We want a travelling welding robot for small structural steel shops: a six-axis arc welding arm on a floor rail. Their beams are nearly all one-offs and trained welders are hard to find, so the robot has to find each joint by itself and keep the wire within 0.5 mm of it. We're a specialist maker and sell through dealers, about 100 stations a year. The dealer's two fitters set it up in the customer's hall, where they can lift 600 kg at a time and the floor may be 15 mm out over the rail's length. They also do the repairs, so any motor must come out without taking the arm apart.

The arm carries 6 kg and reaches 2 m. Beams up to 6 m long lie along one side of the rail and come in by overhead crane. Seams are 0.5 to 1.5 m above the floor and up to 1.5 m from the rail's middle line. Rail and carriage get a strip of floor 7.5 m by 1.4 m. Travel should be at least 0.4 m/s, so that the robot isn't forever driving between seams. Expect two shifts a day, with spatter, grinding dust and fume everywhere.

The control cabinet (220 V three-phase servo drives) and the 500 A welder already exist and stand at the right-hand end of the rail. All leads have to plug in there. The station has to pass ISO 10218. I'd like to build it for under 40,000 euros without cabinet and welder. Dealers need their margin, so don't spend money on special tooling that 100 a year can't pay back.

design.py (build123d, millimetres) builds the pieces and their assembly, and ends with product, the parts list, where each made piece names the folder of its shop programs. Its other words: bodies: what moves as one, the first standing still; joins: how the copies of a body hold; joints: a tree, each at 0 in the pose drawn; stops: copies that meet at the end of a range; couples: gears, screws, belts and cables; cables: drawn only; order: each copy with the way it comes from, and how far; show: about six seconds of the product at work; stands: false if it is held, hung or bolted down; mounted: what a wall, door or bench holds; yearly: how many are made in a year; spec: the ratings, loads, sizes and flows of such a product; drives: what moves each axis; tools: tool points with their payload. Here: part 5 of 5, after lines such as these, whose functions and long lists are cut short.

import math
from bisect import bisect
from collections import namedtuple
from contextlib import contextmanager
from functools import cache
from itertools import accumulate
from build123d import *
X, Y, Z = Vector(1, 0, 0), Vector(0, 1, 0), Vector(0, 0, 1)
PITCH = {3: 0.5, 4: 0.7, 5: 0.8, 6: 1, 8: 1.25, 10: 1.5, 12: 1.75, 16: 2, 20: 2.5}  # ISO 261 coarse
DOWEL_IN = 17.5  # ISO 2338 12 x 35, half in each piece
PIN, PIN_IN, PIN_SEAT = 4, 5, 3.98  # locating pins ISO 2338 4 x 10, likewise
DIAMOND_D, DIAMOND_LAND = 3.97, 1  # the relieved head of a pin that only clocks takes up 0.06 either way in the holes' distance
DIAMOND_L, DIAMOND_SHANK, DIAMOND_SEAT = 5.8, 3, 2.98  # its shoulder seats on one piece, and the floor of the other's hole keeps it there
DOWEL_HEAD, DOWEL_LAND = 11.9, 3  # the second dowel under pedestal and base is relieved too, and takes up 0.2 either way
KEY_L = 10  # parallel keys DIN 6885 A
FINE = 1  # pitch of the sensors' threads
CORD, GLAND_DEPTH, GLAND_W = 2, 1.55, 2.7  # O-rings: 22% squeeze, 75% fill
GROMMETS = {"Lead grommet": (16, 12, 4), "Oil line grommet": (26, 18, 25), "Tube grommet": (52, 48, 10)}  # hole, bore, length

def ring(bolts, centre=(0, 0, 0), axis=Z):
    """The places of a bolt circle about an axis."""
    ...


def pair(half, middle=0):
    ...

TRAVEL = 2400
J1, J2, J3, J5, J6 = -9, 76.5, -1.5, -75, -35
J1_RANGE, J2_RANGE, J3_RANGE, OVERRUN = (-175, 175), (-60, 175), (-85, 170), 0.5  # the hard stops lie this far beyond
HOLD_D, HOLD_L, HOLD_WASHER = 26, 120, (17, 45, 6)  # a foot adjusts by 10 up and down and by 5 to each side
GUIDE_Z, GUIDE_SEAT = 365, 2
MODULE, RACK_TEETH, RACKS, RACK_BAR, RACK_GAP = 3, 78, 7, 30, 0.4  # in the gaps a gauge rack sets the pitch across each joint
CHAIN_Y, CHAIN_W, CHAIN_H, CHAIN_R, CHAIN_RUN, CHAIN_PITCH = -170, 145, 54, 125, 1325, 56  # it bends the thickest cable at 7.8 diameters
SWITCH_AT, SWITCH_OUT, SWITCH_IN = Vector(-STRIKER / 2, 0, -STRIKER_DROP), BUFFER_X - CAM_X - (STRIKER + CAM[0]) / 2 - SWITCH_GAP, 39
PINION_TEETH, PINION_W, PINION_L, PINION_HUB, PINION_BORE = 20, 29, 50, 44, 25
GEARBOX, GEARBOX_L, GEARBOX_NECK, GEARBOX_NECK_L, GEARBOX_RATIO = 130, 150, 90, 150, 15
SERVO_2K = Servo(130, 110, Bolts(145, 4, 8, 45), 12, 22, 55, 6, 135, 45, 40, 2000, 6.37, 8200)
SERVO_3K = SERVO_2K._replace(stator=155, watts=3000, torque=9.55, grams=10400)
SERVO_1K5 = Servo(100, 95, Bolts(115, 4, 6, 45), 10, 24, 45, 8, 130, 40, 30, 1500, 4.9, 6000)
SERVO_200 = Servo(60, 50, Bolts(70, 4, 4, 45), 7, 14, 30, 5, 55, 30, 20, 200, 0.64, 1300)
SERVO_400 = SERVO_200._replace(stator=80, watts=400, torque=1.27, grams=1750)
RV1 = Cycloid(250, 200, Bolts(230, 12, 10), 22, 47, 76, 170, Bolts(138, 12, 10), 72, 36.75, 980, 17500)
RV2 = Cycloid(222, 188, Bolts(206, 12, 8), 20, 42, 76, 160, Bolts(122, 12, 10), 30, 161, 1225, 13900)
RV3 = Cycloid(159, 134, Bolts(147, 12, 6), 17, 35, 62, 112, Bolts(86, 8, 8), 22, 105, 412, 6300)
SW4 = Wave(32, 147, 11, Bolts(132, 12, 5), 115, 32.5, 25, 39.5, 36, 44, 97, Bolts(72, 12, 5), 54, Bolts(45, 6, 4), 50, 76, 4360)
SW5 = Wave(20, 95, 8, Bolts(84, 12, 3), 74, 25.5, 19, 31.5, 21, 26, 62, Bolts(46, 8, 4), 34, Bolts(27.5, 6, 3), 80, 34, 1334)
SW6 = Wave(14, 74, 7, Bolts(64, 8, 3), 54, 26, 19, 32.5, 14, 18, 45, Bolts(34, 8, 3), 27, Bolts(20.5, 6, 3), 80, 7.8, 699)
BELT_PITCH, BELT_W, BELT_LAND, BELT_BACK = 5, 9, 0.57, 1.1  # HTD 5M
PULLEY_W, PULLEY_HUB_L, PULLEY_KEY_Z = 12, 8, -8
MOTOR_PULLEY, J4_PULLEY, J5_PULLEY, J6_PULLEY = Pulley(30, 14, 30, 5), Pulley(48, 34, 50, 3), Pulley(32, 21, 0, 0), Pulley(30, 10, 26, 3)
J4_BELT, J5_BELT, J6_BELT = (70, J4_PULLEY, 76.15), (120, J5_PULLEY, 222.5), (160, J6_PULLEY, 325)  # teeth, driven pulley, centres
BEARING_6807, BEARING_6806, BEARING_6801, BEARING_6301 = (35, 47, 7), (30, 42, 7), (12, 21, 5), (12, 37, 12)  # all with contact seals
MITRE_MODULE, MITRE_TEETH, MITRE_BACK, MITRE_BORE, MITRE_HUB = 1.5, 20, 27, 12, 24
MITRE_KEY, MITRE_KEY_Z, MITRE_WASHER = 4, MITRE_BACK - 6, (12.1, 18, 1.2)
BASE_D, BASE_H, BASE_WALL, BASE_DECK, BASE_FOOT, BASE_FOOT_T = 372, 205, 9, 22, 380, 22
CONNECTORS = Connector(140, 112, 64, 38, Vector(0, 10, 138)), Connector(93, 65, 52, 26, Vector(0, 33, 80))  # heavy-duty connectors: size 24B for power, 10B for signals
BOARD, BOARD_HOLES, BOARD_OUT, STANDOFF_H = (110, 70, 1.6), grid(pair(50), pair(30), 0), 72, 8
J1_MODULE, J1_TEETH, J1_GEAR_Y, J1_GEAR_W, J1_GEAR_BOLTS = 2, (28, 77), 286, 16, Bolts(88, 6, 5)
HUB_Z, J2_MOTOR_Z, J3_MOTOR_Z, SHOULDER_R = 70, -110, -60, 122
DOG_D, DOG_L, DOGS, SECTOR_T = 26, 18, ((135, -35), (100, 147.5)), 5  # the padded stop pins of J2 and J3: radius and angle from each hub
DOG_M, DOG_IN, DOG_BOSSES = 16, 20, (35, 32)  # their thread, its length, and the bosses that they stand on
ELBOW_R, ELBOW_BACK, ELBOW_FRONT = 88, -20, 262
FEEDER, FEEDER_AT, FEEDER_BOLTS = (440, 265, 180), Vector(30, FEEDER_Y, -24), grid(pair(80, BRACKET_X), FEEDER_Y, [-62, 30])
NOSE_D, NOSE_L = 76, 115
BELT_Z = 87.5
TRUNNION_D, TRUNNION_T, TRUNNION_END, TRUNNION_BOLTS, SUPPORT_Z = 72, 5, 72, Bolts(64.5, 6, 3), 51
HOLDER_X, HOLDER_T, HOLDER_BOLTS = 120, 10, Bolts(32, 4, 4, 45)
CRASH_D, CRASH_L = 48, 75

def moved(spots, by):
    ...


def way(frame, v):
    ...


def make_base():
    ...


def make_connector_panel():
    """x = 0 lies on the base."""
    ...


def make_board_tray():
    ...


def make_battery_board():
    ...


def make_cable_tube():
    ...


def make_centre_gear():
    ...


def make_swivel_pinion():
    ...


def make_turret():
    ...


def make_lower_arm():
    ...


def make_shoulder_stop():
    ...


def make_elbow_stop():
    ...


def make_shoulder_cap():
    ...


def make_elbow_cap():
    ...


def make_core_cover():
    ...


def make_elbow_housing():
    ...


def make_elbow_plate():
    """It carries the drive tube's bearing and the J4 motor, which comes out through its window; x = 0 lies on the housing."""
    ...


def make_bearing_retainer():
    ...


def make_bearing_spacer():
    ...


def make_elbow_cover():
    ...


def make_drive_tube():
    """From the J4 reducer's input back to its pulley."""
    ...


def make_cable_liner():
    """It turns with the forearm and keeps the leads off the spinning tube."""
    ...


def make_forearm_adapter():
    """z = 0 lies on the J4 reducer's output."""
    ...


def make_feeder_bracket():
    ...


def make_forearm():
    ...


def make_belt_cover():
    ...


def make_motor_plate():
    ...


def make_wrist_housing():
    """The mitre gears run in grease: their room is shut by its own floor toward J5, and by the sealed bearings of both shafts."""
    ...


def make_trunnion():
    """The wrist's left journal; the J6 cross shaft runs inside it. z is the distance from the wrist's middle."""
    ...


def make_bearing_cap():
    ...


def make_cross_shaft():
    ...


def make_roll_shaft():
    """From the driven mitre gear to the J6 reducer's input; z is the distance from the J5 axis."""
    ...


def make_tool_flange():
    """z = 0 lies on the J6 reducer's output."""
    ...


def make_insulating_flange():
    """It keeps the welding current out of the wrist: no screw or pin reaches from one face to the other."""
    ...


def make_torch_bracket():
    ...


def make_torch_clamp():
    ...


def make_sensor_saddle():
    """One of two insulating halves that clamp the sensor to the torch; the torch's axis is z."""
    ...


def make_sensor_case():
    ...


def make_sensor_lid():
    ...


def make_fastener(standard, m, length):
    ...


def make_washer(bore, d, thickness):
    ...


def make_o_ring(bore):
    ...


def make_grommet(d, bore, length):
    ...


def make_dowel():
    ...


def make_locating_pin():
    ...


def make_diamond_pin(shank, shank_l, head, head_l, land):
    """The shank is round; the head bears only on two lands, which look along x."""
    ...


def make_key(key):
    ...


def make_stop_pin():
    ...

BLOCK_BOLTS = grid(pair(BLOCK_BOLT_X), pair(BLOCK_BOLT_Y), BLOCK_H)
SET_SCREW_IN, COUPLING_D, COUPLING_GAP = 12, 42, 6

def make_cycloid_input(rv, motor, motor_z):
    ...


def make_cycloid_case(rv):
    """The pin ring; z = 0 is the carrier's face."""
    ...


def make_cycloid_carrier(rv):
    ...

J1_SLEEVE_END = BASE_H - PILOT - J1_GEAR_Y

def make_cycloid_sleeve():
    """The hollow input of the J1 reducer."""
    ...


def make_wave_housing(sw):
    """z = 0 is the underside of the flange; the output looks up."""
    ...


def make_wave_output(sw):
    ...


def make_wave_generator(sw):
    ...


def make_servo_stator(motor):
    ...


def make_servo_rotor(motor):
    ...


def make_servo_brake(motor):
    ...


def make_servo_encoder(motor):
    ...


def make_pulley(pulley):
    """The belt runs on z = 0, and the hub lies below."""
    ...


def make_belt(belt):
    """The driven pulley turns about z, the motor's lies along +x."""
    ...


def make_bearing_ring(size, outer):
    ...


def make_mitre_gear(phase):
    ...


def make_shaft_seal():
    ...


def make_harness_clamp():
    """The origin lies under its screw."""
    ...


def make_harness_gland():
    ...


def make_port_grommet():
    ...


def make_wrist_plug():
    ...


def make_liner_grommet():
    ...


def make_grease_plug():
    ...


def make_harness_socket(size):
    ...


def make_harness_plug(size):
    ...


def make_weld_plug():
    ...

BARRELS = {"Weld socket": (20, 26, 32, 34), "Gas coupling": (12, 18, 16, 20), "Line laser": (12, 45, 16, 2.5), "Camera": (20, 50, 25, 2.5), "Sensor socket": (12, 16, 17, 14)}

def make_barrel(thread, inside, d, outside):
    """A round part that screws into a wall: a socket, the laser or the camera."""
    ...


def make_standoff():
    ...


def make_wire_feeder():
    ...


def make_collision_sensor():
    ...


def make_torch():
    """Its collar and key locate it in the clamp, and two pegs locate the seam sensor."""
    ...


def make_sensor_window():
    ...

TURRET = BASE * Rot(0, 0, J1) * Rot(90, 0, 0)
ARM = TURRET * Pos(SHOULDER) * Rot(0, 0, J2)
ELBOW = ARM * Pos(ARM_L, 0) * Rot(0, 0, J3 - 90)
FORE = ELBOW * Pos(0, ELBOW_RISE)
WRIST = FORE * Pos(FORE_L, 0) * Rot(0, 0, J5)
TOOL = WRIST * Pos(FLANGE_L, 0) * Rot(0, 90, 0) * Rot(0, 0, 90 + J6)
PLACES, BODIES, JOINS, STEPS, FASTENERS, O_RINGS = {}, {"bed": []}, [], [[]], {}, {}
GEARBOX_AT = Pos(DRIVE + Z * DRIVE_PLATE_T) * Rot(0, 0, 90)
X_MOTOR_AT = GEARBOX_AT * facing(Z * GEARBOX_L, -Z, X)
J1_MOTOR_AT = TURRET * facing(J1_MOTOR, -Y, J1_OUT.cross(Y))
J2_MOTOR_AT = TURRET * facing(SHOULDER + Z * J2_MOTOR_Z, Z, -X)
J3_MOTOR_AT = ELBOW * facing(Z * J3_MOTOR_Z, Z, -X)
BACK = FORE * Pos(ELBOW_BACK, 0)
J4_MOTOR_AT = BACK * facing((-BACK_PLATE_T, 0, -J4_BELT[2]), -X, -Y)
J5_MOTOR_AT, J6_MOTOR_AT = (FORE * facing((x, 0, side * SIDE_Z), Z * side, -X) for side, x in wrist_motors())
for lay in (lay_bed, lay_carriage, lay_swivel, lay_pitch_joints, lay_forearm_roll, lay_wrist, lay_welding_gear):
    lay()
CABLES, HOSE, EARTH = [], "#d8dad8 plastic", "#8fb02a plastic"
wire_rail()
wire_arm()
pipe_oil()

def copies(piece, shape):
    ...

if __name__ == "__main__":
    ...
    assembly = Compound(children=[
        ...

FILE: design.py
        *copies("Turret", make_turret()),  # Turret
        *copies("Shaft seal", make_shaft_seal()),  # Shaft seal
        *copies("J1 reducer case", make_cycloid_case(RV1)),  # J1 reducer case
        *copies("J1 reducer carrier", make_cycloid_carrier(RV1)),  # J1 reducer carrier
        *copies("J1 reducer input", make_cycloid_sleeve()),  # J1 reducer input
        *copies("O-ring 196", make_o_ring(196)),  # O-ring 196
        *copies("Centre gear", make_centre_gear()),  # Centre gear
        *copies("Base", make_base()),  # Base
        *copies("J1 stop pin", make_dowel()),  # J1 stop pin
        *copies("O-ring 56", make_o_ring(56)),  # O-ring 56
        *copies("O-ring 66", make_o_ring(66)),  # O-ring 66
        *copies("Cable tube", make_cable_tube()),  # Cable tube
        *copies("Harness gland", make_harness_gland()),  # Harness gland
        *copies("Tube grommet", make_grommet(*GROMMETS["Tube grommet"])),  # Tube grommet
        *copies("Harness clamp", make_harness_clamp()),  # Harness clamp
        *copies("Grease plug", make_grease_plug()),  # Grease plug
        *copies("O-ring 110", make_o_ring(110)),  # O-ring 110
        *copies("Swivel pinion", make_swivel_pinion()),  # Swivel pinion
        *copies("Connector panel", make_connector_panel()),  # Connector panel
        *copies("Board tray", make_board_tray()),  # Board tray
        *copies("Standoff", make_standoff()),  # Standoff
        *copies("Battery board", make_battery_board()),  # Battery board
        *copies("Power socket", make_harness_socket(CONNECTORS[0])),  # Power socket
        *copies("Harness socket", make_harness_socket(CONNECTORS[1])),  # Harness socket
        *copies("Gas coupling", make_barrel(*BARRELS["Gas coupling"])),  # Gas coupling
        *copies("Weld socket", make_barrel(*BARRELS["Weld socket"])),  # Weld socket
        *copies("Power plug", make_harness_plug(CONNECTORS[0])),  # Power plug
        *copies("Harness plug", make_harness_plug(CONNECTORS[1])),  # Harness plug
        *copies("Weld plug", make_weld_plug()),  # Weld plug
        *copies("J2 reducer case", make_cycloid_case(RV2)),  # J2 reducer case
        *copies("J2 reducer carrier", make_cycloid_carrier(RV2)),  # J2 reducer carrier
        *copies("O-ring 184", make_o_ring(184)),  # O-ring 184
        *copies("Lower arm", make_lower_arm()),  # Lower arm
        *copies("Port grommet", make_port_grommet()),  # Port grommet
        *copies("Stop pin", make_stop_pin()),  # Stop pin
        *copies("Shoulder stop", make_shoulder_stop()),  # Shoulder stop
        *copies("Elbow stop", make_elbow_stop()),  # Elbow stop
        *copies("Elbow housing", make_elbow_housing()),  # Elbow housing
        *copies("J3 reducer case", make_cycloid_case(RV3)),  # J3 reducer case
        *copies("J3 reducer carrier", make_cycloid_carrier(RV3)),  # J3 reducer carrier
        *copies("O-ring 130", make_o_ring(130)),  # O-ring 130
        *copies("Servo 3 kW stator", make_servo_stator(SERVO_3K)),  # Servo 3 kW stator
        *copies("Servo 3 kW rotor", make_servo_rotor(SERVO_3K)),  # Servo 3 kW rotor
        *copies("Servo 3 kW brake", make_servo_brake(SERVO_3K)),  # Servo 3 kW brake
        *copies("Servo 3 kW encoder", make_servo_encoder(SERVO_3K)),  # Servo 3 kW encoder
        *copies("J2 reducer input", make_cycloid_input(RV2, SERVO_3K, J2_MOTOR_Z)),  # J2 reducer input
        *copies("Servo 1.5 kW stator", make_servo_stator(SERVO_1K5)),  # Servo 1.5 kW stator
        *copies("Servo 1.5 kW rotor", make_servo_rotor(SERVO_1K5)),  # Servo 1.5 kW rotor
        *copies("Servo 1.5 kW brake", make_servo_brake(SERVO_1K5)),  # Servo 1.5 kW brake
        *copies("Servo 1.5 kW encoder", make_servo_encoder(SERVO_1K5)),  # Servo 1.5 kW encoder
        *copies("O-ring 95", make_o_ring(95)),  # O-ring 95
        *copies("J3 reducer input", make_cycloid_input(RV3, SERVO_1K5, J3_MOTOR_Z)),  # J3 reducer input
        *copies("Shoulder cap", make_shoulder_cap()),  # Shoulder cap
        *copies("Elbow cap", make_elbow_cap()),  # Elbow cap
        *copies("Core cover", make_core_cover()),  # Core cover
        *copies("J4 reducer housing", make_wave_housing(SW4)),  # J4 reducer housing
        *copies("J4 reducer output", make_wave_output(SW4)),  # J4 reducer output
        *copies("J4 wave generator", make_wave_generator(SW4)),  # J4 wave generator
        *copies("Drive tube", make_drive_tube()),  # Drive tube
        *copies("Elbow plate", make_elbow_plate()),  # Elbow plate
        *copies("Locating pin", make_locating_pin()),  # Locating pin
        *copies("Diamond pin", make_diamond_pin(DIAMOND_SHANK, PIN_IN, DIAMOND_D, DIAMOND_L, DIAMOND_LAND)),  # Diamond pin
        *copies("Key 3", make_key(3)),  # Key 3
        *copies("Key 4", make_key(4)),  # Key 4
        *copies("Bearing 6807 inner ring", make_bearing_ring(BEARING_6807, False)),  # Bearing 6807 inner ring
        *copies("Bearing 6807 outer ring", make_bearing_ring(BEARING_6807, True)),  # Bearing 6807 outer ring
        *copies("Bearing 6806 inner ring", make_bearing_ring(BEARING_6806, False)),  # Bearing 6806 inner ring
        *copies("Bearing 6806 outer ring", make_bearing_ring(BEARING_6806, True)),  # Bearing 6806 outer ring
        *copies("Bearing retainer", make_bearing_retainer()),  # Bearing retainer
        *copies("Bearing spacer", make_bearing_spacer()),  # Bearing spacer
        *copies("Motor plate", make_motor_plate()),  # Motor plate
        *copies("Servo 400 W stator", make_servo_stator(SERVO_400)),  # Servo 400 W stator
        *copies("Servo 400 W rotor", make_servo_rotor(SERVO_400)),  # Servo 400 W rotor
        *copies("Servo 400 W brake", make_servo_brake(SERVO_400)),  # Servo 400 W brake
        *copies("Servo 400 W encoder", make_servo_encoder(SERVO_400)),  # Servo 400 W encoder
        *copies("Servo 200 W stator", make_servo_stator(SERVO_200)),  # Servo 200 W stator
        *copies("Servo 200 W rotor", make_servo_rotor(SERVO_200)),  # Servo 200 W rotor
        *copies("Servo 200 W brake", make_servo_brake(SERVO_200)),  # Servo 200 W brake
        *copies("Servo 200 W encoder", make_servo_encoder(SERVO_200)),  # Servo 200 W encoder
        *copies("J4 pulley", make_pulley(J4_PULLEY)),  # J4 pulley
        *copies("Motor pulley", make_pulley(MOTOR_PULLEY)),  # Motor pulley
        *copies("J4 belt", make_belt(J4_BELT)),  # J4 belt
        *copies("Elbow cover", make_elbow_cover()),  # Elbow cover
        *copies("Forearm adapter", make_forearm_adapter()),  # Forearm adapter
        *copies("Cable liner", make_cable_liner()),  # Cable liner
        *copies("Liner grommet", make_liner_grommet()),  # Liner grommet
        *copies("Wrist plug", make_wrist_plug()),  # Wrist plug
        *copies("Wrist encoder plug", make_wrist_plug()),  # Wrist encoder plug
        *copies("Forearm", make_forearm()),  # Forearm
        *copies("Wrist housing", make_wrist_housing()),  # Wrist housing
        *copies("J5 reducer housing", make_wave_housing(SW5)),  # J5 reducer housing
        *copies("J5 reducer output", make_wave_output(SW5)),  # J5 reducer output
        *copies("J5 wave generator", make_wave_generator(SW5)),  # J5 wave generator
        *copies("Trunnion", make_trunnion()),  # Trunnion
        *copies("Bearing 6801 inner ring", make_bearing_ring(BEARING_6801, False)),  # Bearing 6801 inner ring
        *copies("Bearing 6801 outer ring", make_bearing_ring(BEARING_6801, True)),  # Bearing 6801 outer ring
        *copies("Cross shaft", make_cross_shaft()),  # Cross shaft
        *copies("Driving mitre gear", make_mitre_gear(0)),  # Driving mitre gear
        *copies("Bearing cap", make_bearing_cap()),  # Bearing cap
        *copies("J6 reducer housing", make_wave_housing(SW6)),  # J6 reducer housing
        *copies("J6 reducer output", make_wave_output(SW6)),  # J6 reducer output
        *copies("J6 wave generator", make_wave_generator(SW6)),  # J6 wave generator
        *copies("Roll shaft", make_roll_shaft()),  # Roll shaft
        *copies("Bearing 6301 inner ring", make_bearing_ring(BEARING_6301, False)),  # Bearing 6301 inner ring
        *copies("Bearing 6301 outer ring", make_bearing_ring(BEARING_6301, True)),  # Bearing 6301 outer ring
        *copies("Support washer", make_washer(*MITRE_WASHER)),  # Support washer

        *copies("Driven mitre gear", make_mitre_gear(180 / MITRE_TEETH)),  # Driven mitre gear
        *copies("Tool flange", make_tool_flange()),  # Tool flange
        *copies("J5 pulley", make_pulley(J5_PULLEY)),  # J5 pulley
        *copies("J6 pulley", make_pulley(J6_PULLEY)),  # J6 pulley
        *copies("J5 belt", make_belt(J5_BELT)),  # J5 belt
        *copies("Belt cover", make_belt_cover()),  # Belt cover
        *copies("J6 belt", make_belt(J6_BELT)),  # J6 belt
        *copies("Feeder bracket", make_feeder_bracket()),  # Feeder bracket
        *copies("Wire feeder", make_wire_feeder()),  # Wire feeder
        *copies("Insulating flange", make_insulating_flange()),  # Insulating flange
        *copies("Torch bracket", make_torch_bracket()),  # Torch bracket
        *copies("Collision sensor", make_collision_sensor()),  # Collision sensor
        *copies("Torch clamp", make_torch_clamp()),  # Torch clamp
        *copies("Torch", make_torch()),  # Torch
        *copies("Sensor saddle", make_sensor_saddle()),  # Sensor saddle
        *copies("Sensor case", make_sensor_case()),  # Sensor case
        *copies("Line laser", make_barrel(*BARRELS["Line laser"])),  # Line laser
        *copies("Camera", make_barrel(*BARRELS["Camera"])),  # Camera
        *copies("Sensor socket", make_barrel(*BARRELS["Sensor socket"])),  # Sensor socket
        *copies("Sensor window", make_sensor_window()),  # Sensor window
        *copies("Sensor lid", make_sensor_lid()),  # Sensor lid
        *copies("Hex bolt M20x100", make_fastener("ISO4017", 20, 100)),  # Hex bolt M20x100
        *copies("Set screw M4x4", make_fastener("ISO4026", 4, 4)),  # Set screw M4x4
        *copies("Set screw M4x6", make_fastener("ISO4026", 4, 6)),  # Set screw M4x6
        *copies("Set screw M6x6", make_fastener("ISO4026", 6, 6)),  # Set screw M6x6
        *copies("Set screw M6x8", make_fastener("ISO4026", 6, 8)),  # Set screw M6x8
        *copies("Set screw M8x8", make_fastener("ISO4026", 8, 8)),  # Set screw M8x8
        *copies("Set screw M10x12", make_fastener("ISO4026", 10, 12)),  # Set screw M10x12
        *copies("Cap screw M3x6", make_fastener("ISO4762", 3, 6)),  # Cap screw M3x6
        *copies("Cap screw M3x8", make_fastener("ISO4762", 3, 8)),  # Cap screw M3x8
        *copies("Cap screw M3x12", make_fastener("ISO4762", 3, 12)),  # Cap screw M3x12
        *copies("Cap screw M3x14", make_fastener("ISO4762", 3, 14)),  # Cap screw M3x14
        *copies("Cap screw M4x10", make_fastener("ISO4762", 4, 10)),  # Cap screw M4x10
        *copies("Cap screw M4x12", make_fastener("ISO4762", 4, 12)),  # Cap screw M4x12
        *copies("Cap screw M4x16", make_fastener("ISO4762", 4, 16)),  # Cap screw M4x16
        *copies("Cap screw M4x25", make_fastener("ISO4762", 4, 25)),  # Cap screw M4x25
        *copies("Cap screw M5x12", make_fastener("ISO4762", 5, 12)),  # Cap screw M5x12
        *copies("Cap screw M5x16", make_fastener("ISO4762", 5, 16)),  # Cap screw M5x16
        *copies("Cap screw M5x20", make_fastener("ISO4762", 5, 20)),  # Cap screw M5x20
        *copies("Cap screw M5x22", make_fastener("ISO4762", 5, 22)),  # Cap screw M5x22
        *copies("Cap screw M5x25", make_fastener("ISO4762", 5, 25)),  # Cap screw M5x25
        *copies("Cap screw M5x40", make_fastener("ISO4762", 5, 40)),  # Cap screw M5x40
        *copies("Cap screw M5x60", make_fastener("ISO4762", 5, 60)),  # Cap screw M5x60
        *copies("Cap screw M6x16", make_fastener("ISO4762", 6, 16)),  # Cap screw M6x16
        *copies("Cap screw M6x20", make_fastener("ISO4762", 6, 20)),  # Cap screw M6x20
        *copies("Cap screw M6x25", make_fastener("ISO4762", 6, 25)),  # Cap screw M6x25
        *copies("Cap screw M6x30", make_fastener("ISO4762", 6, 30)),  # Cap screw M6x30
        *copies("Cap screw M6x35", make_fastener("ISO4762", 6, 35)),  # Cap screw M6x35
        *copies("Cap screw M8x20", make_fastener("ISO4762", 8, 20)),  # Cap screw M8x20
        *copies("Cap screw M8x25", make_fastener("ISO4762", 8, 25)),  # Cap screw M8x25
        *copies("Cap screw M8x35", make_fastener("ISO4762", 8, 35)),  # Cap screw M8x35
        *copies("Cap screw M8x40", make_fastener("ISO4762", 8, 40)),  # Cap screw M8x40
        *copies("Cap screw M10x25", make_fastener("ISO4762", 10, 25)),  # Cap screw M10x25
        *copies("Cap screw M10x35", make_fastener("ISO4762", 10, 35)),  # Cap screw M10x35
        *copies("Cap screw M10x40", make_fastener("ISO4762", 10, 40)),  # Cap screw M10x40
        *copies("Cap screw M12x30", make_fastener("ISO4762", 12, 30)),  # Cap screw M12x30
        *copies("Cap screw M12x35", make_fastener("ISO4762", 12, 35)),  # Cap screw M12x35
        *copies("Cap screw M12x40", make_fastener("ISO4762", 12, 40)),  # Cap screw M12x40
        *copies("Cap screw M16x45", make_fastener("ISO4762", 16, 45)),  # Cap screw M16x45
        *copies("Button screw M4x8", make_fastener("ISO7380", 4, 8)),  # Button screw M4x8
        *copies("Button screw M4x10", make_fastener("ISO7380", 4, 10)),  # Button screw M4x10
        *copies("Button screw M6x8", make_fastener("ISO7380", 6, 8)),  # Button screw M6x8
        *copies("Button screw M6x10", make_fastener("ISO7380", 6, 10)),  # Button screw M6x10
        *copies("Button screw M6x12", make_fastener("ISO7380", 6, 12)),  # Button screw M6x12
        *copies("Button screw M6x16", make_fastener("ISO7380", 6, 16)),  # Button screw M6x16
        *copies("Button screw M6x20", make_fastener("ISO7380", 6, 20)),  # Button screw M6x20
    ])


# ================================================================ Product
BLACK, GREY, BLUE, RED, SLATE = "#3a3b3b paint", "#4c4b4d paint", "#2f6f94 paint", "#b3243a paint", "#6f767c paint"
STEEL, SHEET, IRON, CAST_ALLOY, ALLOY, GEAR_STEEL = "structural steel S355", "steel DC01", "ductile iron", "aluminium A356", "aluminium 6061-T6", "case-hardening steel 16MnCr5"
MADE = [
    (STEEL, BLACK, ["Side wall", "Cross member", "Splice plate", "Rack ledge"]),
    (STEEL, "#1c1c1e paint", ["Floor plate", "Foot", "Foot gusset", "End stop", "Pedestal foot", "Pedestal tube", "Drive plate", "Drive hood", "Hood rib"]),
    ("mild steel S235", "#1c1c1e paint", ["Switch cam", "Home cam", "Tow arm"]),
    (STEEL, GREY, ["Pedestal top", "Connector panel"]),
    (STEEL, SLATE, ["Carriage plate", "Carriage rib", "Striker"]),
    (STEEL, "zinc steel", ["Motor plate", "Bearing retainer"]),
    (STEEL, BLUE, ["Shoulder stop", "Elbow stop"]),
    (SHEET, "#4a4c4c paint", ["Floor pan", "Cable duct", "Guide cover", "Chain trough", "Board tray"]),
    ("steel C45", "blackened steel", ["Rack"]),
    ("steel C45", "bright steel", ["Cable tube", "Drive tube", "Bearing spacer", "Trunnion", "Cross shaft", "Roll shaft", "Tool flange"]),
    (GEAR_STEEL, "bright steel", ["Travel pinion", "Centre gear", "Swivel pinion"]),
    (IRON, "#1c1c1e paint", ["Carriage link"]),
    (IRON, GREY, ["Base"]),
    (IRON, BLUE, ["Turret", "Lower arm"]),
    (CAST_ALLOY, BLUE, ["Elbow housing", "Forearm", "Belt cover", "Wrist housing"]),
    ("aluminium 5052-H32", BLUE, ["Shoulder cap", "Elbow cap", "Feeder bracket"]),
    ("aluminium 5052-H32", "#1c1c1e paint", ["Core cover"]),
    (ALLOY, BLUE, ["Elbow plate", "Forearm adapter"]),
    (ALLOY, "#1c1c1e paint", ["Hood post"]),
    (ALLOY, "aluminium", ["Bearing cap", "Cable liner", "Torch bracket", "Torch clamp"]),
    (ALLOY, RED, ["Sensor case", "Sensor lid"]),
    ("phenolic laminate", "#8c2430 plastic", ["Sensor saddle"]),
    ("phenolic laminate", "#55504c plastic", ["Insulating flange"]),
    ("PA12", "#2f6f94 plastic", ["Elbow cover"]),
    ("PA12", "black plastic", ["Pinion guard"]),
    ("FR4", "green", ["Battery board"]),
]


def female(spots, up, m, depth):
    return [{"male": False, "d": m, "pitch": PITCH[m], "from": Vector(p), "to": Vector(p) - up * depth} for p in spots]


def male(m, length, pitch=0):
    return [{"male": True, "d": m, "pitch": pitch or PITCH[m], "from": [0, 0, 0], "to": [0, 0, -length]}]


def bought(name, material, finish, grams, threads=(), **more):
    return {"bought": name, "material": material, "finish": finish, "grams": round(grams, 1), **({"threads": list(threads)} if threads else {}), **more}


def drive_units():
    pieces, coupling = {}, female([(COUPLING_D / 2, 0, COUPLING_GAP + SET_SCREW_IN)], X, 6, 9)
    for size, motor in (("2 kW", SERVO_2K), ("3 kW", SERVO_3K), ("1.5 kW", SERVO_1K5), ("400 W", SERVO_400), ("200 W", SERVO_200)):
        name = f"AC servo motor {motor.frame} frame, 220 V {motor.watts} W, {motor.torque} N m, 3000 rpm rated and {5000 if motor.frame > 100 else 6000} at most, with 24 V brake and 23-bit absolute encoder"
        for part, finish, share in (("stator", "#26282b paint", 0.58), ("rotor", "bright steel", 0.24), ("brake", "#26282b paint", 0.14), ("encoder", "#3a3d40 plastic", 0.04)):
            pieces[f"Servo {size} {part}"] = bought(name, "steel", finish, share * motor.grams)
    for axis, rv in (("J1", RV1), ("J2", RV2), ("J3", RV3)):
        name = f"cycloidal reducer {rv.od} with main bearings and seals, {rv.ratio} to 1, {rv.torque} N m"
        pieces[f"{axis} reducer case"] = bought(name, "alloy steel", BLUE, 0.38 * rv.grams)
        pieces[f"{axis} reducer carrier"] = bought(name, "alloy steel", "grey steel", 0.56 * rv.grams, female(ring(rv.out), Z, rv.out.m, 20))
        pieces[f"{axis} reducer input"] = bought(name, "alloy steel", "bright steel", 0.06 * rv.grams, female(ring(J1_GEAR_BOLTS, Z * J1_SLEEVE_END), -Z, 5, 8.9) if rv is RV1 else coupling)
    for axis, sw in (("J4", SW4), ("J5", SW5), ("J6", SW6)):
        name = f"strain wave reducer, hollow unit {sw.size} with crossed roller bearing, {sw.ratio} to 1, {sw.torque} N m"
        pieces[f"{axis} reducer housing"] = bought(name, "alloy steel", "grey steel", 0.72 * sw.grams)
        pieces[f"{axis} reducer output"] = bought(name, "bearing steel", "bright steel", 0.22 * sw.grams, female(ring(sw.out, Z * sw.face), Z, sw.out.m, 2.5 * sw.out.m))
        pieces[f"{axis} wave generator"] = bought(name, "alloy steel", "bright steel", 0.06 * sw.grams, female(ring(sw.drive, -Z * sw.end), -Z, sw.drive.m, sw.end - sw.depth))
    name = f"planetary gearbox {GEARBOX} with long bearing neck, {GEARBOX_RATIO} to 1, 260 N m"
    pieces["Gearbox housing"] = bought(name, "alloy steel", "#26282b paint", 9000, female(ring(SERVO_2K.bolts, Z * GEARBOX_L), Z, 8, 22))
    pieces["Gearbox output"] = bought(name, "alloy steel", "bright steel", 4200)
    pieces["Gearbox input"] = bought(name, "alloy steel", "bright steel", 550, coupling)
    for piece, pulley in (("Motor pulley", MOTOR_PULLEY), ("J4 pulley", J4_PULLEY), ("J5 pulley", J5_PULLEY), ("J6 pulley", J6_PULLEY)):
        thread = female([(pulley.hub / 2, 0, -(PULLEY_W + PULLEY_HUB_L) / 2)], X, 4, (pulley.hub - pulley.bore) / 2) if pulley.hub else ()
        pieces[piece] = bought(f"timing pulley HTD 5M, {pulley.teeth} teeth, 9 mm belt, bore {pulley.bore}" + " with keyway" * bool(pulley.key), "aluminium", "aluminium", pulley.teeth ** 2 / 15, thread)
    for piece, (teeth, _, _) in (("J4 belt", J4_BELT), ("J5 belt", J5_BELT), ("J6 belt", J6_BELT)):
        pieces[piece] = bought(f"timing belt HTD 5M, 9 wide, endless, {teeth * BELT_PITCH} long, {teeth} teeth", "rubber", "black rubber", teeth / 6, flexible=True)
    for piece in ("Driving mitre gear", "Driven mitre gear"):
        pieces[piece] = bought(f"{piece.lower()}, module 1.5, 20 teeth, hardened, bore 12 with keyway", "alloy steel", "bright steel", 45, female([(MITRE_HUB / 2, 0, MITRE_BACK - 5)], X, 4, 4))
    for side in ("inner", "outer"):
        pieces[f"Bearing 6801 {side} ring"] = {"bought": "BEARING 6801"}
        pieces[f"Bearing 6806 {side} ring"] = bought("thin section bearing 30 x 42 x 7, radial, 2.9 kN", "bearing steel", "bright steel", 13)
        pieces[f"Bearing 6807 {side} ring"] = bought("thin section bearing 35 x 47 x 7, radial, 4.7 kN", "bearing steel", "bright steel", 15)
        pieces[f"Bearing 6301 {side} ring"] = bought("deep groove ball bearing 12 x 37 x 12, two contact seals, 9.7 kN", "bearing steel", "bright steel", 15 if side == "inner" else 45)
    return pieces


GUIDE, CHAIN = "profile rail and carriage 45, flanged, 77.6 kN", f"energy chain 125 x 32 inside, R{CHAIN_R}, with dividers and end brackets"
POWER_CONNECTOR = "heavy-duty connector 24B, six modules: 2 x 2 poles 70 A, 2 x 3 poles 40 A, 12 and 17 poles 10 A, 250 V, keyed and latched"
CONNECTOR, WELD_CONNECTOR = "heavy-duty connector 10B, three modules of 17 poles 10 A, keyed and latched", "insulated welding current connector 500 A, 120 mm2, twist lock"
BOUGHT = {
    "Middle guide rail": bought(GUIDE, "bearing steel", "blackened steel", 33900),
    "End guide rail": bought(GUIDE, "bearing steel", "blackened steel", 17500),
    "Runner block": bought(GUIDE, "bearing steel", "blackened steel", 2790, female(BLOCK_BOLTS, Z, 12, 22)),
    "Energy chain end": bought(CHAIN, "PA6-GF30", "black plastic", 190),
    "Chain support": bought("support roller for an energy chain 145 wide, on its stand", "steel", "#2a2a2c paint", 1900),
    "Floor clamp": bought("split cable clamp, seven cables", "PA6", "black plastic", 55),
    "Buffer": bought("hydraulic end buffer M45, stroke 50, 740 J, with square flange", "steel", "blackened steel", 1550),
    "Overtravel switch": bought("inductive proximity sensor M12 x 1, 24 V, 8 mm, normally closed", "brass", "nickel", 40, male(12, SWITCH_IN, FINE)),
    "Home switch": bought("inductive proximity sensor M12 x 1, 24 V, 8 mm, normally open", "brass", "nickel", 40, male(12, SWITCH_IN, FINE)),
    "Connection box": bought("terminal box IP65 with quick connectors", "steel", "#2a2a2c paint", 7500),
    "Junction box": bought("terminal box IP65 with glands and a walled-off, insulated 500 A stud", "steel", "#2a2a2c paint", 2400),
    "Oil pump": bought("central lubrication pump 24 V 20 W, 1.5 l, five metered outlets", "aluminium", "#1c1c1e paint", 2600),
    "Lock nut": {"bought": "ISO4032 M20", "finish": "blackened steel"},
    "Guard nut": {"bought": "ISO4032 M5"},
    "Hold-down stud": {"bought": f"ROD M16x{HOLD_L}", "finish": "blackened steel"},
    "Hold-down washer": bought("heavy washer DIN6340 17 x 45 x 6, hardened", "steel", "blackened steel", 64),
    "Hold-down nut": {"bought": "ISO4032 M16", "finish": "blackened steel"},
    "Rivet nut": bought("blind rivet nut M6, countersunk, sheet 1.5-4, steel", "steel", "zinc steel", 3, female([-Z * 7.5], Z, 6, 6.5)),
    "Earth lug": bought("crimp ring terminal M6, bare, 4-6 mm2", "copper", "tin", 2),
    "Entry gland": bought("split cable gland plate 50 x 166, ten cables", "rubber EPDM", "black rubber", 150),
    "Trunk clamp": bought("split cable clamp, ten cables", "PA6", "black plastic", 180),
    "Harness gland": bought("split flanged cable gland 48 with strain relief", "PA6-GF30", "black plastic", 35),
    "Port grommet": bought("split oval cable grommet 110 x 56", "rubber EPDM", "black rubber", 70),
    "Wrist plug": bought("in-line plug and socket M12, M-coded, 5 poles and earth, 630 V 8 A", "brass", "nickel", 45),
    "Wrist encoder plug": bought("in-line plug and socket M12, A-coded, 8 poles, screened", "brass", "nickel", 45),
    **{piece: bought(f"cable grommet for a {d} mm hole, bore {bore}", "rubber EPDM", "black rubber", d / 6) for piece, (d, bore, _) in GROMMETS.items()},
    **{piece: {"bought": f"ORING {bore}x{CORD}", "material": "rubber NBR"} for piece, bore in O_RINGS.items()},
    "Dowel": {"bought": "ISO2338 12x35"},
    "Diamond dowel": bought(f"diamond dowel pin, hardened and ground, shank 12 m6 x {DOWEL_IN}, head {DOWEL_HEAD} x {DOWEL_IN}", "bearing steel", "bright steel", 25),
    "Locating pin": {"bought": "ISO2338 4x10"},
    "Diamond pin": bought(f"diamond locating pin, hardened, shank {DIAMOND_SHANK} m6 x {PIN_IN}, head {DIAMOND_D} x {DIAMOND_L}", "bearing steel", "bright steel", 0.6),
    "J1 stop pin": bought("hardened dowel pin 12 x 35", "bearing steel", "bright steel", 31),
    "Stop pin": bought(f"stop bolt M{DOG_M}, 10.9, with a steel collar and a polyurethane-sleeved head {DOG_D} x {DOG_L}", "alloy steel", "black rubber", 80, male(DOG_M, DOG_IN)),
    **{f"Key {key}": bought(f"parallel key DIN6885 A {key} x {key} x {KEY_L}, steel C45", "steel C45", "bright steel", grams) for key, grams in ((3, 0.7), (4, 1.2))},
    "Support washer": bought("support washer DIN988 S 12 x 18 x 1.2", "spring steel", "bright steel", 1),
    "Shaft seal": bought("rotary shaft seal 60 x 80 x 8, type A, nbr", "rubber NBR", "black rubber", 25),
    "Harness clamp": bought("cable clamp 48 with stand-off foot", "PA6", "black plastic", 25),
    "Liner grommet": bought("tube end grommet 25", "rubber EPDM", "black rubber", 2),
    "Grease plug": bought("screw plug M16 with sealing collar", "steel", "blackened steel", 60, male(16, 12)),
    "Harness socket": bought(CONNECTOR, "aluminium", "grey paint", 160),
    "Harness plug": bought(CONNECTOR, "aluminium", "grey paint", 220),
    "Power socket": bought(POWER_CONNECTOR, "aluminium", "grey paint", 290),
    "Power plug": bought(POWER_CONNECTOR, "aluminium", "grey paint", 420),
    "Weld socket": bought(WELD_CONNECTOR, "brass", "black plastic", 180, male(*BARRELS["Weld socket"][:2])),
    "Weld plug": bought(WELD_CONNECTOR, "brass", "black rubber", 210),
    "Gas coupling": bought("bulkhead hose coupling M12 x 1 for 8 mm gas hose", "brass", "brass", 25, male(*BARRELS["Gas coupling"][:2], FINE)),
    "Standoff": bought("hexagon standoff M3 x 8, male and female", "brass", "brass", 2, male(3, 4) + female([Z * STANDOFF_H], Z, 3, 6)),
    "Wire feeder": bought("four-roll wire feeder 24 V 90 W with tachometer and gas valve, insulated case", "ABS", "#333335 plastic", 6500, female(moved(FEEDER_BOLTS, -FEEDER_AT), -Y, 6, 14)),
    "Collision sensor": bought("torch collision sensor 24 V", "aluminium", "aluminium", 450, female(ring(HOLDER_BOLTS), -Z, 4, 10) + female(ring(HOLDER_BOLTS, Z * CRASH_L), Z, 4, 10)),
    "Torch": bought("robot MIG torch 500 A, gas-cooled, 22 degree long neck", "brass", "#7d7a78 paint", 1100),
    "Line laser": bought("line laser module 660 nm, 5 V, M12 barrel", "brass", "brass", 25, male(*BARRELS["Line laser"][:2], FINE)),
    "Camera": bought("camera module with lens and 660 nm filter, 5 V, M20 barrel", "aluminium", "black paint", 45, male(*BARRELS["Camera"][:2], FINE)),
    "Sensor socket": bought("panel socket M12, 8 poles, keyed", "brass", "nickel", 18, male(*BARRELS["Sensor socket"][:2], FINE)),
    "Sensor window": bought("replaceable spatter window", "PC", "clear", 22),
}


def hinge(name, on, moves, frame, axis=Z, limits=None, drawn=0):
    return {"name": name, "type": "hinge", "on": on, "moves": moves, "at": frame.position, "axis": way(frame, axis), **({"range": [v - drawn for v in limits]} if limits else {})}


def shaft(name, on, frame, axis=Z):
    return hinge(name, on, name, frame, axis)


def geared(follows, drive, ratio, between, **more):
    return {"follows": follows, "drive": drive, "ratio": ratio, "between": between, **more}


def drive(joint, size, copy, rated, peak, speed, **more):
    return {"joint": joint, "by": [f"Servo {size} stator-{copy}", f"Servo {size} rotor-{copy}"], "rated": rated, "peak": peak, "speed": speed, "brake": True, **more}


ARM_STOPS = ("J1", J1_RANGE, J1, ["Turret-1", "J1 stop pin-1"]), ("J2", J2_RANGE, J2, ["Stop pin-1", "Shoulder stop-1"]), ("J3", J3_RANGE, J3, ["Elbow stop-1", "Stop pin-2"])

product = {
    "name": "Floor-rail welding robot station",
    "yearly": 100,
    "pieces": {
        **{name: {"folder": name.lower().replace(" ", "_"), "material": material, "finish": finish} for material, finish, names in MADE for name in names},
        **drive_units(),
        **BOUGHT,
        **{name: {"bought": f"{standard} M{m}x{length}", "finish": "blackened steel"} for name, (standard, m, length) in FASTENERS.items()},
    },
    "bodies": BODIES,
    "joins": JOINS,
    # The ranges are the bare arm's. The controller's zones keep the torch off the bed, and with the feeder fitted they stop J3 at +135, short of the harness.
    "joints": [
        {"name": "X", "type": "slide", "on": "bed", "moves": "carriage", "at": [0, 0, GUIDE_Z], "axis": X, "range": [-TRAVEL, TRAVEL]},
        hinge("J1", "carriage", "turret", TURRET * Pos(0, BASE_H), Y, J1_RANGE, J1),
        hinge("J2", "turret", "lower arm", ARM, Z, J2_RANGE, J2),
        hinge("J3", "lower arm", "elbow", ELBOW, Z, J3_RANGE, J3),
        hinge("J4", "elbow", "forearm", FORE * Pos(ELBOW_FRONT, 0), X, (-150, 150)),
        hinge("J5", "forearm", "wrist", WRIST, Z, (-130, 105), J5),
        hinge("J6", "wrist", "flange", TOOL, Z, (-220, 220), J6),
        shaft("X pinion", "carriage", GEARBOX_AT),
        shaft("X rotor", "carriage", X_MOTOR_AT, -Z),
        shaft("J1 input", "turret", TURRET * Pos(0, J1_GEAR_Y), Y),
        shaft("J1 rotor", "turret", J1_MOTOR_AT, -Z),
        shaft("J2 rotor", "turret", J2_MOTOR_AT),
        shaft("J3 rotor", "elbow", J3_MOTOR_AT),
        shaft("J4 input", "elbow", BACK, X),
        shaft("J4 rotor", "elbow", J4_MOTOR_AT, -Z),
        shaft("J5 input", "forearm", WRIST * Pos(Z * BELT_Z)),
        shaft("J5 rotor", "forearm", J5_MOTOR_AT),
        shaft("J6 input", "wrist", WRIST * Pos(NOSE_L, 0), X),
        shaft("J6 cross shaft", "wrist", WRIST * Pos(-Z * SUPPORT_Z), -Z),
        shaft("J6 rotor", "forearm", J6_MOTOR_AT),
    ],
    # X: the controller stops at 2350, the switches trip at 2370, and the range ends where the buffers' stroke begins.
    "stops": [
        *[{"joint": "X", "at": end, "between": [f"Striker-{k}", f"Buffer-{k}"]} for k, end in enumerate(pair(TRAVEL), 1)],
        *[{"joint": joint, "at": end + over - drawn, "between": between} for joint, limits, drawn, between in ARM_STOPS for end, over in zip(limits, pair(OVERRUN))],
    ],
    "couples": [
        geared("X pinion", "X", -360 / (math.pi * MODULE * PINION_TEETH), ["Travel pinion-1", "Rack-4"]),  # it runs over all seven racks
        geared("X rotor", "X pinion", GEARBOX_RATIO, ["Gearbox input-1", "Gearbox output-1"], unit=True),
        geared("J1 input", "J1", -RV1.ratio, ["J1 reducer input-1", "J1 reducer carrier-1"], unit=True),
        geared("J1 rotor", "J1 input", -J1_TEETH[1] / J1_TEETH[0], ["Swivel pinion-1", "Centre gear-1"]),
        geared("J2 rotor", "J2", RV2.ratio, ["J2 reducer input-1", "J2 reducer carrier-1"], unit=True),
        geared("J3 rotor", "J3", -RV3.ratio, ["J3 reducer input-1", "J3 reducer carrier-1"], unit=True),
        *[geared(f"{axis} input", axis, -sw.ratio, [f"{axis} wave generator-1", f"{axis} reducer output-1"], unit=True) for axis, sw in (("J4", SW4), ("J5", SW5), ("J6", SW6))],
        geared("J6 cross shaft", "J6 input", -1, ["Driving mitre gear-1", "Driven mitre gear-1"]),
        *[{"follows": f"{axis} rotor", "drive": driven, "between": [f"Motor pulley-{k}", f"{axis} pulley-1"], "belt": f"{axis} belt-1"} for k, (axis, driven) in enumerate((("J4", "J4 input"), ("J5", "J5 input"), ("J6", "J6 cross shaft")), 1)],
    ],
    # Rated: motor torque x ratio x efficiency (planetary and rack 0.9, cycloidal 0.8, strain wave 0.7), or the reducer's rating if that is less.
    # At full stretch weight and payload take three quarters of J2's and J3's rating; their peaks reach full speed in 0.2 s.
    "drives": [
        drive("X", "2 kW", 1, 2850, 8000, 500),
        drive("J1", "2 kW", 2, 510, 1530, 172),
        drive("J2", "3 kW", 1, 1225, 3060, 135),
        drive("J3", "1.5 kW", 1, 410, 1020, 259),
        drive("J4", "400 W", 1, 50, 150, 294),  # 2.03 N m at the wave generator, less 1 of seal and grease drag; the payload asks 22
        drive("J5", "200 W", 1, 34, 74, 294),
        drive("J6", "200 W", 2, 7.8, 23, 427, **{"with": "J5"}),
    ],
    "tools": [{"on": "Tool flange-1", "at": TOOL.position, "payload_kg": 6}],
    # Supplies, all from the control cabinet and the welder, which plug into the connection box at the rail's end:
    #   220 V three-phase from seven servo drives; rated and peak current: X and J1 10 / 30 A, J2 14 / 42 A, J3 9 / 27 A, J4 2.6 / 7.8 A, J5 and J6 1.5 / 4.5 A.
    #   Each drive has its breaker and trips on its motor's overload; the low-voltage rails are fused in the cabinet.
    #   24 V 10 A for the seven brakes alone, which take 4.2 A (one safety output each, on cores of the motor's power lead).
    #   24 V 5 A for the oil pump, the overtravel and home switches and the collision sensor, which take 1.2 A.
    #   24 V 10 A from the welder's wire speed controller for the feeder (3.75 A) and its gas valve; the tachometer's cores run in the same lead.
    #   5 V 2 A from the drives for the encoders and the seam sensor.
    #   3.6 V from the battery board keeps all seven turn counts; X's runs back through the base's signal cable to the junction box, and on in its encoder lead.
    #   Welding current to 500 A: 2 x 70 mm2 in the chain, 120 mm2 (4.2 A/mm2) from the junction box to the feeder, then the torch cable; the return is clamped to the work.
    #   Shielding gas has a hose of its own from the connection box, by the base's coupling, to the feeder's valve.
    #   The wire comes from the welder's drum by an overhead conduit to the feeder's inlet; both are left out with the welder.
    #   Earth runs in the motor cables and in each power lead; bed, carriage and base each have a wire and a screw of their own, on bare metal.
    # Three motor cables (7 x 2.5 mm2 for X and J1, the same for J2 and J3, 32 x 0.5 for wrist, brakes, feeder and pump), the signal cable, the welding cables
    # and the gas hose run through the chain to the junction box. It feeds the X motor, its encoder, the pump, the three switches
    # and the three sockets of the base. From those each arm motor has a power lead and an encoder lead, and the tool a sensor lead.
    # In the power connector J2 has three 70 A contacts, J1 and J3 six of 40 A, the wrist's phases nine of 10 A, and brakes and feeder the other twenty.
    # The wrist's four leads each part at a plug of their own behind the elbow and draw through the liner one at a time, to change the J4 belt or the forearm.
    # The stop buttons are on cabinet and pendant; with the overtravel switches and the collision sensor they cut the drives' torque and drop the brakes.
    "cables": CABLES,
    "order": STEPS[0],
    "show": [
        {"move": {"X": -1500, "J1": 9, "J2": -38, "J3": -12, "J5": 50, "J6": 35}, "seconds": 1.6},
        {"move": {"X": 1200}, "seconds": 3, "steady": True},
        {"move": {"J1": 45, "J2": -30, "J3": -22, "J4": 40, "J5": 35, "J6": 130}, "seconds": 1.4},
        {"move": {"X": 0, "J1": 0, "J2": 0, "J3": 0, "J4": 0, "J5": 0, "J6": 0}, "seconds": 1.6},
    ],
    "stands": False,
    "mounted": STEPS[0][0]["put"],  # the floor plates; their chemical anchors belong to the floor
    "spec": {"grams": 2550000, "volts": 220},  # the mass is an estimate: a 230 kg arm, 600 kg of carriage and 1700 kg of bed
}
